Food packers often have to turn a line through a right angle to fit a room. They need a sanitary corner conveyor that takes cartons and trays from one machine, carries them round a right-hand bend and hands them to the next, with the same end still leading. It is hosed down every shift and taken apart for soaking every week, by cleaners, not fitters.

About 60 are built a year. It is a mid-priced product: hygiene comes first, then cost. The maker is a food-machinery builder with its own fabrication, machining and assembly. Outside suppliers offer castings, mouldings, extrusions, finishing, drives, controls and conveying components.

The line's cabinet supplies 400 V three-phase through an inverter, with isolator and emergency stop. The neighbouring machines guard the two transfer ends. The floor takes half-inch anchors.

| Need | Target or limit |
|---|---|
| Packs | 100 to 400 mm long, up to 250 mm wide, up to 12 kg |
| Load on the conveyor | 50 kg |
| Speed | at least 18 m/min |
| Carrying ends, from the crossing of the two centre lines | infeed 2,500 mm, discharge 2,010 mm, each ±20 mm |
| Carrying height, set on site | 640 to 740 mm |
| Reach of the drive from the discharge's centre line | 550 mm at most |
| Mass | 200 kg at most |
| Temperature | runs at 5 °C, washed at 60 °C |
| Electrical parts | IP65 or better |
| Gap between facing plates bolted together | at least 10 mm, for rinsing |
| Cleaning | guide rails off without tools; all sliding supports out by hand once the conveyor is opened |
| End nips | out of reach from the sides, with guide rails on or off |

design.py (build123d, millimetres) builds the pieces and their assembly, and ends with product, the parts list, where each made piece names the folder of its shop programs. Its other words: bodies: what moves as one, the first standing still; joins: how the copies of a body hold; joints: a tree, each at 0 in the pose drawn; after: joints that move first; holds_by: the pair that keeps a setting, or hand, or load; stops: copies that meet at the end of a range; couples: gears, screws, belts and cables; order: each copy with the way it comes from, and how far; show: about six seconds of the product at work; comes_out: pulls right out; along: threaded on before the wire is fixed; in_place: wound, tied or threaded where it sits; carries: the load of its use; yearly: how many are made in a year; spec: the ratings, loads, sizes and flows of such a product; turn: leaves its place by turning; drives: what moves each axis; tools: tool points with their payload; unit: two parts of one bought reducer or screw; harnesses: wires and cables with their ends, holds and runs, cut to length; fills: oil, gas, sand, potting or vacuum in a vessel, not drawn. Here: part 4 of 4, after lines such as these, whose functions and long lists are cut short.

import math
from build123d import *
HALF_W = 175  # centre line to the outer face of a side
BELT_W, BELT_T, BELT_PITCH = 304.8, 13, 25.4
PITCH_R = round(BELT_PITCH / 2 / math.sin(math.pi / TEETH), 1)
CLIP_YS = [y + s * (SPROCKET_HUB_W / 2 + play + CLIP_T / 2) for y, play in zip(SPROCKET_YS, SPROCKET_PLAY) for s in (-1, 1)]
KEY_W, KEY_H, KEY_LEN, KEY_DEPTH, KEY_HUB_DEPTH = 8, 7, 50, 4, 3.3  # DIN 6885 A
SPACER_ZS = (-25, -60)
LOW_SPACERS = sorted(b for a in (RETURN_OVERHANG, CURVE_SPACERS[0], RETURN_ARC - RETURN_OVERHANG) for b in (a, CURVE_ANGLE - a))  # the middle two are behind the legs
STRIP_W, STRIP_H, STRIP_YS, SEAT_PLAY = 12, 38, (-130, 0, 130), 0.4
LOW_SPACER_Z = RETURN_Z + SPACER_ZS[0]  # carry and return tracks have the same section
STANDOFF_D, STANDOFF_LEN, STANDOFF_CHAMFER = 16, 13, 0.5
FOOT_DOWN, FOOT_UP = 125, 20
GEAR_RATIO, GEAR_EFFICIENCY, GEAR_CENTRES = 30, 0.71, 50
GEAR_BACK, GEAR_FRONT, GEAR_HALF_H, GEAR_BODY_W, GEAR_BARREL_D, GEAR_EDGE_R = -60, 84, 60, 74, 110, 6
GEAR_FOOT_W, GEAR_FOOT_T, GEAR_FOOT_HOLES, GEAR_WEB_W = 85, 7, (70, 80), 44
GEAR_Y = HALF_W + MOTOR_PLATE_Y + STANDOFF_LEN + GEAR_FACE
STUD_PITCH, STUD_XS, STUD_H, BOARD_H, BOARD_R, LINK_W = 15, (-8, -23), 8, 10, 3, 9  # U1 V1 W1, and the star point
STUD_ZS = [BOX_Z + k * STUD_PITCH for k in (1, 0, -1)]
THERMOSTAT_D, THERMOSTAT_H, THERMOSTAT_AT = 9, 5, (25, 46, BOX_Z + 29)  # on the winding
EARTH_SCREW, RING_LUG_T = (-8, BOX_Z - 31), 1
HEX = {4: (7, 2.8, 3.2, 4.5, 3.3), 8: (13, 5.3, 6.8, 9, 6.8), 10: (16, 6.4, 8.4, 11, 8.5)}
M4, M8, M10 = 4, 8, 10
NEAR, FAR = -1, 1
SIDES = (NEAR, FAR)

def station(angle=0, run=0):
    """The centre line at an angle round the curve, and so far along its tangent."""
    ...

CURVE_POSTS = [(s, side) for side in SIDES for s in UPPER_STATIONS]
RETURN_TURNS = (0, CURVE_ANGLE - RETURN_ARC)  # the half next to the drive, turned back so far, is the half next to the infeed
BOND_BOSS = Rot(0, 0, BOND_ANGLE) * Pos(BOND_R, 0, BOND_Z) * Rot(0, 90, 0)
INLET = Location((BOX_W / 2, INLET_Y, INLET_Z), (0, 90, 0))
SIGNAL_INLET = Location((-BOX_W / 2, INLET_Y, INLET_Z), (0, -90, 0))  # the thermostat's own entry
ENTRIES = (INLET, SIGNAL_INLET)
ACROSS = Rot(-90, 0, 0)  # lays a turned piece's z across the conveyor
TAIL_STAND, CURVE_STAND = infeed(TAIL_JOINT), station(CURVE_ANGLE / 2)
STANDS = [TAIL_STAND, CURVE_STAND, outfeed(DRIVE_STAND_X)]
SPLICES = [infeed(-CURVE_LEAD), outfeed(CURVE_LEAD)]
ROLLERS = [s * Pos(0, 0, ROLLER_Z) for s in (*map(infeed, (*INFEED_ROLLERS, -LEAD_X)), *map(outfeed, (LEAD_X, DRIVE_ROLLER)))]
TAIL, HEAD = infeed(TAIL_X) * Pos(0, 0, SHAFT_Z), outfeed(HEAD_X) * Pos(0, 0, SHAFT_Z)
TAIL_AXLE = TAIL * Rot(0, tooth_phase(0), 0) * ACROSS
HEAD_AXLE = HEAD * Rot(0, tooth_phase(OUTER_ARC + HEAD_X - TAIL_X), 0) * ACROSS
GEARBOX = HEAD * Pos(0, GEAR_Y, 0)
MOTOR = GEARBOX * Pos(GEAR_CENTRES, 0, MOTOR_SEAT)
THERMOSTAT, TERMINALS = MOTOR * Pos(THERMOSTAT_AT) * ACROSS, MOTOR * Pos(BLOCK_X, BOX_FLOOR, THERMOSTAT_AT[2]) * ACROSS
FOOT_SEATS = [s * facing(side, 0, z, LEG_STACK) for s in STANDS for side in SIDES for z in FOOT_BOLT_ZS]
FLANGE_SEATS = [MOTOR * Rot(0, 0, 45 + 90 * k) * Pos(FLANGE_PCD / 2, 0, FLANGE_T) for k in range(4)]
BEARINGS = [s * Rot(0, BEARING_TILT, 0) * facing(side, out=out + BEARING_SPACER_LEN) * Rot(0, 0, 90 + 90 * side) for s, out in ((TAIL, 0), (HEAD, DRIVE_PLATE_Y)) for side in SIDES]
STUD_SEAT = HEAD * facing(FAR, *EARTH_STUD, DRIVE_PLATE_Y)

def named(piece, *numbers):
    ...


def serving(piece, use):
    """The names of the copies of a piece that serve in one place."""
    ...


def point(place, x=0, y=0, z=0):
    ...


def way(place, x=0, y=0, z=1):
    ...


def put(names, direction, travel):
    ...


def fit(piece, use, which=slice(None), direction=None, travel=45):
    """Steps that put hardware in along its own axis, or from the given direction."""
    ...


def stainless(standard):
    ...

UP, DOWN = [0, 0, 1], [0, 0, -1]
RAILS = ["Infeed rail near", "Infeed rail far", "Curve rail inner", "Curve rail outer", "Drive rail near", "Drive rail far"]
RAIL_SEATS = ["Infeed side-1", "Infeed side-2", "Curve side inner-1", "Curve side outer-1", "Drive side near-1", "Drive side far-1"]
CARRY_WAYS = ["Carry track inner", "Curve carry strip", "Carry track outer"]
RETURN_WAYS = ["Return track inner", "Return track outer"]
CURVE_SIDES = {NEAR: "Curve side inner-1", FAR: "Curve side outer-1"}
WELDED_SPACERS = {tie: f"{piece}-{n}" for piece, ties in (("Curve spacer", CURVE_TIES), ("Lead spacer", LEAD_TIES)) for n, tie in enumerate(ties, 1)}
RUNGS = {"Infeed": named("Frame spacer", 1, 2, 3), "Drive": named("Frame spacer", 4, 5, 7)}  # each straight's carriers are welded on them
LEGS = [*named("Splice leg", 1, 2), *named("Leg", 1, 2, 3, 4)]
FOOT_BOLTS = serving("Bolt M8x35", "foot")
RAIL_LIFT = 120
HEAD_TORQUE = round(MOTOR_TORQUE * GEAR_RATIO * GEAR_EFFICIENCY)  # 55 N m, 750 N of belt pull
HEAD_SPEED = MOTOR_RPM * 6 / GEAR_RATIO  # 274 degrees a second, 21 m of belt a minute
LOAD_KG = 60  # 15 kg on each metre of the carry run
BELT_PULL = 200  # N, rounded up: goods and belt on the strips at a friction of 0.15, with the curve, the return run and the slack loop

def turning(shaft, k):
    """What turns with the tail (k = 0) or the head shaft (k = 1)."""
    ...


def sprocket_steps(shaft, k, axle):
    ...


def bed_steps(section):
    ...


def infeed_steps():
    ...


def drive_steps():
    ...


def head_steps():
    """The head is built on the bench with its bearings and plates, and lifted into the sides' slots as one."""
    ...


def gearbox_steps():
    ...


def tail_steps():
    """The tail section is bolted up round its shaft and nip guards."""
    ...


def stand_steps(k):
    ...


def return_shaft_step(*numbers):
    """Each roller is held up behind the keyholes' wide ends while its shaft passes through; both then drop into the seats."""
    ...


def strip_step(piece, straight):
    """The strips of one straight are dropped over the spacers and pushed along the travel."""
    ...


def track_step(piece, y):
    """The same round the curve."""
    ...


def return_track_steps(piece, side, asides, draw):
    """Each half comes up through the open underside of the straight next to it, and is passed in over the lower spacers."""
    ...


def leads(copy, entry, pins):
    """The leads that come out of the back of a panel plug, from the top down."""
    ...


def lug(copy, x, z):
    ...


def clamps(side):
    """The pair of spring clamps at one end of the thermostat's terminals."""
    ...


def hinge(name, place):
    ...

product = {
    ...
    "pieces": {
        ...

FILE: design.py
        "Lid screw": stainless("ISO7045 M4x16"),
    },
    "bodies": {
        "frame": ["Curve side inner-1"],
        "head shaft": [*turning("Head shaft-1", 1), "Hub spacer-1", "Key-1", "Gearbox hollow shaft-1", "End washer-1", *serving("Safety washer M8", "shaft"), *serving("Bolt M8x20", "shaft")],
        "tail shaft": [*turning("Tail shaft-1", 0), *named("Journal shield", 1, 2)],
        "motor": ["Motor rotor-1", "Gearbox worm-1"],
        **{f"roller {n}": [f"Return roller-{n}"] for n in range(1, len(ROLLERS) + 1)},
        **{f"foot {n}": [f"Foot-{n}"] for n in range(1, len(LEGS) + 1)},
        **{rail.lower(): [f"{rail}-1"] for rail in RAILS},
    },

    "joins": [
        *([spacer, side, "weld"] for spacer in WELDED_SPACERS.values() for side in CURVE_SIDES.values()),  # TIG plug welds, and a sealing fillet inside
        *([f"Curve post-{n}", other, "weld"] for n, (s, side) in enumerate(CURVE_POSTS, 1) for other in (CURVE_SIDES[side], WELDED_SPACERS[s, SPACER_ZS[0]])),  # one TIG fillet of 3 seals saddle and post
        ["Slot filler-1", "Drive plate near-1", "weld"], ["Slot filler-2", "Drive plate far-1", "weld"],  # TIG fillets of 3, all round
        *([f"{section} carrier-{n}", rung, "weld"] for section, rungs in RUNGS.items() for n in (1, 2, 3) for rung in rungs),  # TIG fillets, which seal each saddle
        *([f"Brace-{n // 2 + 1}", name, "weld"] for n, name in enumerate(LEGS)),  # TIG fillets, continuous
        *([f"{strip} wear strip-{n}", spacer, "snap"] for strip, spacer in (("Infeed", "Carry spacer-2"), ("Drive", "Head spacer-1")) for n in (1, 2, 3)),
        *([f"Circlip-{n + 1}", ("Tail shaft-1", "Head shaft-1")[n // len(CLIP_YS)], "snap"] for n in range(2 * len(CLIP_YS))),
        *([f"{name}-1", "Carry spacer-8", "snap"] for name in CARRY_WAYS),
        *([f"Torque bush-{n}", other, "press"] for n in (1, 2, 3) for other in ("Motor plate-1", f"Motor post-{n}")),
        *([f"{name}-{n}", WELDED_SPACERS[(LOW_SPACERS[-1] - turn, 0), LOW_SPACER_Z], "snap"] for name in RETURN_WAYS for n, turn in enumerate(RETURN_TURNS, 1)),
        *([f"Return shaft-{n + 1}", side, "rests"] for n in range(len(ROLLERS)) for side in RAIL_SEATS[n // 2 * 2:][:2]),
    ],
    "joints": [
        hinge("head shaft", HEAD_AXLE), hinge("tail shaft", TAIL_AXLE), hinge("motor", MOTOR),
        *(hinge(f"roller {n}", place * ACROSS) for n, place in enumerate(ROLLERS, 1)),
        *({"name": f"foot {n + 1}", "type": "slide", "on": "frame", "moves": f"foot {n + 1}", "at": point(FOOT_SEATS[2 * n], z=STANDOFF_LEN), "axis": DOWN, "range": [-FOOT_UP, FOOT_DOWN],
           "holds_by": [FOOT_BOLTS[2 * n], f"Foot-{n + 1}"]} for n in range(len(LEGS))),
        *({"name": rail.lower(), "type": "slide", "on": "frame", "moves": rail.lower(), "at": point(STANDS[n // 2], y=SIDES[n % 2] * HALF_W), "axis": UP, "range": [0, RAIL_LIFT], "comes_out": True} for n, rail in enumerate(RAILS)),
    ],
    "stops": [
        *({"joint": f"foot {n // 2 + 1}", "at": (-FOOT_UP, FOOT_DOWN)[n % 2], "between": [f"Foot-{n // 2 + 1}", bolt]} for n, bolt in enumerate(FOOT_BOLTS)),
        *({"joint": rail.lower(), "at": 0, "between": [f"{rail}-1", side]} for rail, side in zip(RAILS, RAIL_SEATS)),
    ],
    "couples": [
        {"follows": "motor", "drive": "head shaft", "ratio": GEAR_RATIO, "between": ["Gearbox worm-1", "Gearbox hollow shaft-1"], "unit": True},
        {"follows": "tail shaft", "drive": "head shaft", "ratio": 1, "between": ["Sprocket-2", "Sprocket-5"], "belt": "Belt-1"},
        *({"follows": f"roller {n}", "drive": "tail shaft" if sprocket <= 3 else "head shaft", "between": [f"Return roller-{n}", f"Sprocket-{sprocket}"], "belt": "Belt-1", "crossed": True}
          for n, sprocket in enumerate((1, 2, 3, 4, 6), 1)),
    ],
    "drives": [{"joint": "head shaft", "by": ["Motor housing-1", "Motor rotor-1"], "rated": HEAD_TORQUE, "peak": 84, "speed": HEAD_SPEED, "brake": False}],  # the peak is the gearbox's rating
    "tools": [{"on": "Belt-1", "at": point(CURVE_STAND, z=BELT_T), "payload_kg": LOAD_KG}],
    "order": [
        {"put": ["Curve side inner-1"]},
        *(put(name, way(station(*s), 0, FAR, 0), 20) for (s, _), name in WELDED_SPACERS.items()),
        put("Curve side outer-1", way(CURVE_STAND, 0, FAR, 0), 40),
        put([f"Curve post-{n + 1}" for n in range(len(CURVE_POSTS))], UP, 80),
        put("Frame spacer-6", UP, 120), put("Carry spacer-8", UP, 120),
        bed_steps("Infeed"), infeed_steps(), put("@infeed section", [-1, 0, 0], 40),
        {"group": "tail axle", "steps": sprocket_steps("Tail shaft-1", 0, TAIL_AXLE)},
        tail_steps(), put("@tail section", [-1, 0, 0], 40),
        bed_steps("Drive"), drive_steps(), put("@drive section", [0, -1, 0], 40),
        *fit("Standoff", "splice"), *fit("Leg standoff", "leg"),
        *(put(f"Splice plate-{n + 1}", way(SPLICES[n // 2], 0, SIDES[n % 2], 0), 30) for n in range(4)),
        *(step for k in range(len(STANDS)) for step in (stand_steps(k), put(f"@stand {k + 1}", DOWN, 320))),
        *fit("Nut M8", "splice", slice(0, 8, 4), UP),  # these two are held in behind the tail guards
        *fit("Bolt M8x30", "splice"), *fit("Bolt M8x50", "leg", travel=60), *fit("Nut M8", "splice", slice(1, 4), travel=20), *fit("Nut M8", "splice", slice(5, None), travel=20),
        *head_steps(), *gearbox_steps(),
        put("End washer-1", [1, 0, 0], 20), *fit("Safety washer M8", "shaft"), *fit("Bolt M8x20", "shaft"), put("Gearbox cap-1", [1, 0, 0], 30), *fit("Bolt M8x16", "gearbox cap"),
        put(["Motor housing-1", "Motor rotor-1", "Motor cowl-1", "Terminal board-1", "Winding thermostat-1", "Thermostat terminals-1"], UP, 60), *fit("Cowl screw", "motor", travel=15),
        *(put(washer, way(seat, 1, 0, 0), 70) for washer, seat in zip(serving("Washer M8", "motor"), 2 * FLANGE_SEATS)),
        *({"put": [bolt], "path": [[0, 0, 31], way(seat, 70, 0, 0)]} for bolt, seat in zip(serving("Bolt M8x30", "motor"), FLANGE_SEATS)),
        *({"put": [nut], "path": [[0, 0, -12], way(seat, 70, 0, 0)]} for nut, seat in zip(serving("Lock nut M8", "motor"), FLANGE_SEATS)),
        put("Star link-1", [1, 0, 0], 50), put("Thermostat plug-1", way(MOTOR * SIGNAL_INLET), 20), put("Power inlet-1", way(MOTOR * INLET), 20),
        *fit("Nut M4", "motor"), *fit("Lock washer", "motor"), *fit("Earth screw", "motor"), *fit("Lock nut M8", "earth"),
        *(put(f"Inlet cap-{n}", way(MOTOR * entry), 20) for n, entry in enumerate(ENTRIES, 1)), put("Lid gasket-1", [1, 0, 0], 30), put("Terminal lid-1", [1, 0, 0], 30), *fit("Lid screw", "motor"),
        *return_track_steps(RETURN_WAYS[1], FAR, (-15, -4.3), 720), *return_track_steps(RETURN_WAYS[0], NEAR, (200, 210), 520),
        {**put("Return roller-5", DOWN, 200), "turn": {"at": point(ROLLERS[-1]), "axis": UP, "angle": 35}},  # askew, between the drive sides' vees
        put(named("Return roller", 1, 2, 3, 4), DOWN, 200), return_shaft_step(1, 2, 3), return_shaft_step(4, 5),
        *(track_step(name, y) for name, y in zip(CARRY_WAYS, STRIP_YS)),
        strip_step("Infeed wear strip", TAIL), strip_step("Drive wear strip", HEAD),
        {"put": ["Belt-1"], "in_place": "threaded"},  # open, and then closed with its last rod
        put([f"{rail}-1" for rail in RAILS], UP, RAIL_LIFT),
        *(put(f"Bearing cap-{k + 1}", way(BEARINGS[k]), 30) for k in range(3)),
    ],
    "show": [
        {"move": {"head shaft": 1080}, "seconds": 4, "steady": True},
        {"move": {rail.lower(): RAIL_LIFT for rail in RAILS}, "seconds": 1.2},
        {"move": {rail.lower(): 0 for rail in RAILS}, "seconds": 1.2},
    ],
    # Supply: 400 V three-phase, 1.1 A, from the line's cabinet, which stands apart with isolator, fuses, inverter, an overload set to 1.1 A and emergency stop.
    # Its screened cable plugs into the power inlet, in place of the dust cap. The motor, in star, is the only load.
    # The inverter trips at two thirds of the motor's torque, so a jam puts 500 N on the belt, under half of what it is allowed in the curve.
    # The winding's thermostat breaks the inverter's 24 V enable loop, through a plug and a cable of its own.
    # The frame is earthed by a lead of its own from the motor's outer terminal, across the rubber bushes.
    "harnesses": [{
        "name": "Motor leads", "after": "Power inlet-1",
        "ends": {"inlet": leads("Power inlet-1", INLET, ("1", "2", "3", "PE")),
                 **{stud: lug("Terminal board-1", STUD_XS[0], z) for stud, z in zip(("U1", "V1", "W1"), STUD_ZS)}, "earth": lug("Motor housing-1", *EARTH_SCREW)},
        "runs": [["inlet", 50, "U1"], ["inlet", 50, "V1"], ["inlet", 55, "W1"], ["inlet", 75, "earth"]],
        "wires": [["L1", "inlet.1", "U1.1", "0.75 mm2 brown 600 V", 1.1], ["L2", "inlet.2", "V1.1", "0.75 mm2 black 600 V", 1.1],
                  ["L3", "inlet.3", "W1.1", "0.75 mm2 grey 600 V", 1.1], ["PE", "inlet.PE", "earth.1", "0.75 mm2 green-yellow 600 V"]],
    }, {
        "name": "Enable leads", "after": "Thermostat plug-1",
        "ends": {"plug": leads("Thermostat plug-1", SIGNAL_INLET, ("1", "2")), "TH": clamps(NEAR)},
        "runs": [["plug", 45, "TH"]],
        "wires": [["TH1", "plug.1", "TH.1", "AWG22 white 600 V", 0.02], ["TH2", "plug.2", "TH.2", "AWG22 violet 600 V", 0.02]],
    }, {
        "name": "Thermostat leads", "after": "Winding thermostat-1",
        "ends": {"switch": {"on": "Winding thermostat-1", "by": "lead", "at": point(THERMOSTAT, z=THERMOSTAT_H), "out": way(THERMOSTAT), "row": DOWN, "pitch": 3}, "TH": clamps(FAR)},
        "runs": [["switch", 52, "TH"]],
        "wires": [["TH1", "switch.1", "TH.1", "AWG24 white PTFE 600 V", 0.02], ["TH2", "switch.2", "TH.2", "AWG24 violet PTFE 600 V", 0.02]],
    }, {
        "name": "Frame bond", "after": "Power inlet-1",  # its ring lies between the two nuts of the earth stud
        "ends": {"motor": {"on": "Motor housing-1", "by": "ring M4", "at": point(MOTOR * BOND_BOSS), "out": DOWN, "row": way(MOTOR * BOND_BOSS)},
                 "frame": {"on": serving("Nut M8", "earth")[0], "by": "ring M8", "at": point(STUD_SEAT, z=HEX[M8][2]), "out": DOWN, "row": way(STUD_SEAT)}},
        "holds": {name: {"tie": "Gearbox housing-1", "at": point(GEARBOX, GEAR_BACK - 3, 2 - GEAR_FOOT_W / 2, s * GEAR_FOOT_HOLES[1] / 2), "along": DOWN}
                  for name, s in (("upper", 1), ("lower", -1))},  # through the holes of the gearbox's foot
        "runs": [["motor", 125, "upper", 85, "lower", 145, "frame"]],
        "wires": [["PE", "motor.1", "frame.1", "4 mm2 green-yellow 600 V"]],
    }],
    "carries": [{"on": [*named("Infeed wear strip", 1, 2, 3), *named("Drive wear strip", 1, 2, 3), *(f"{name}-1" for name in CARRY_WAYS)], "newtons": 10 * LOAD_KG}],  # through the belt
    "fills": [{"in": "Gearbox housing-1", "of": "mineral oil", "litres": 0.15}],
    "spec": {
        "grams": 160000,
        "size": [2990, 2340, 870],
        "volts": 400, "watts": 370, "ip": 66,
        "work": [{"drive": "head shaft", "by": "motor", "out": "tail shaft", "travel": 360, "newtons": round(BELT_PULL * PITCH_R), "rated": 1000 * HEAD_TORQUE}],
        "loads": [{"joint": "head shaft", "newton_metres": HEAD_TORQUE}],
        "mates": [["Motor housing-1", "IEC 71 B5 motor", point(MOTOR), way(MOTOR)], ["Gearbox housing-1", "IEC 71 B5 input"], ["Gearbox housing-1", "worm box 050"],
                  ["Head shaft-1", "keyed shaft 25", point(HEAD_AXLE, z=GEAR_Y - KEY_LEN / 2), way(HEAD_AXLE)], ["Gearbox hollow shaft-1", "keyed hub 25"], ["Tail side near-1", "UCFL 205 frame"], ["Drive plate near-1", "UCFL 205 frame"]],
    },
}
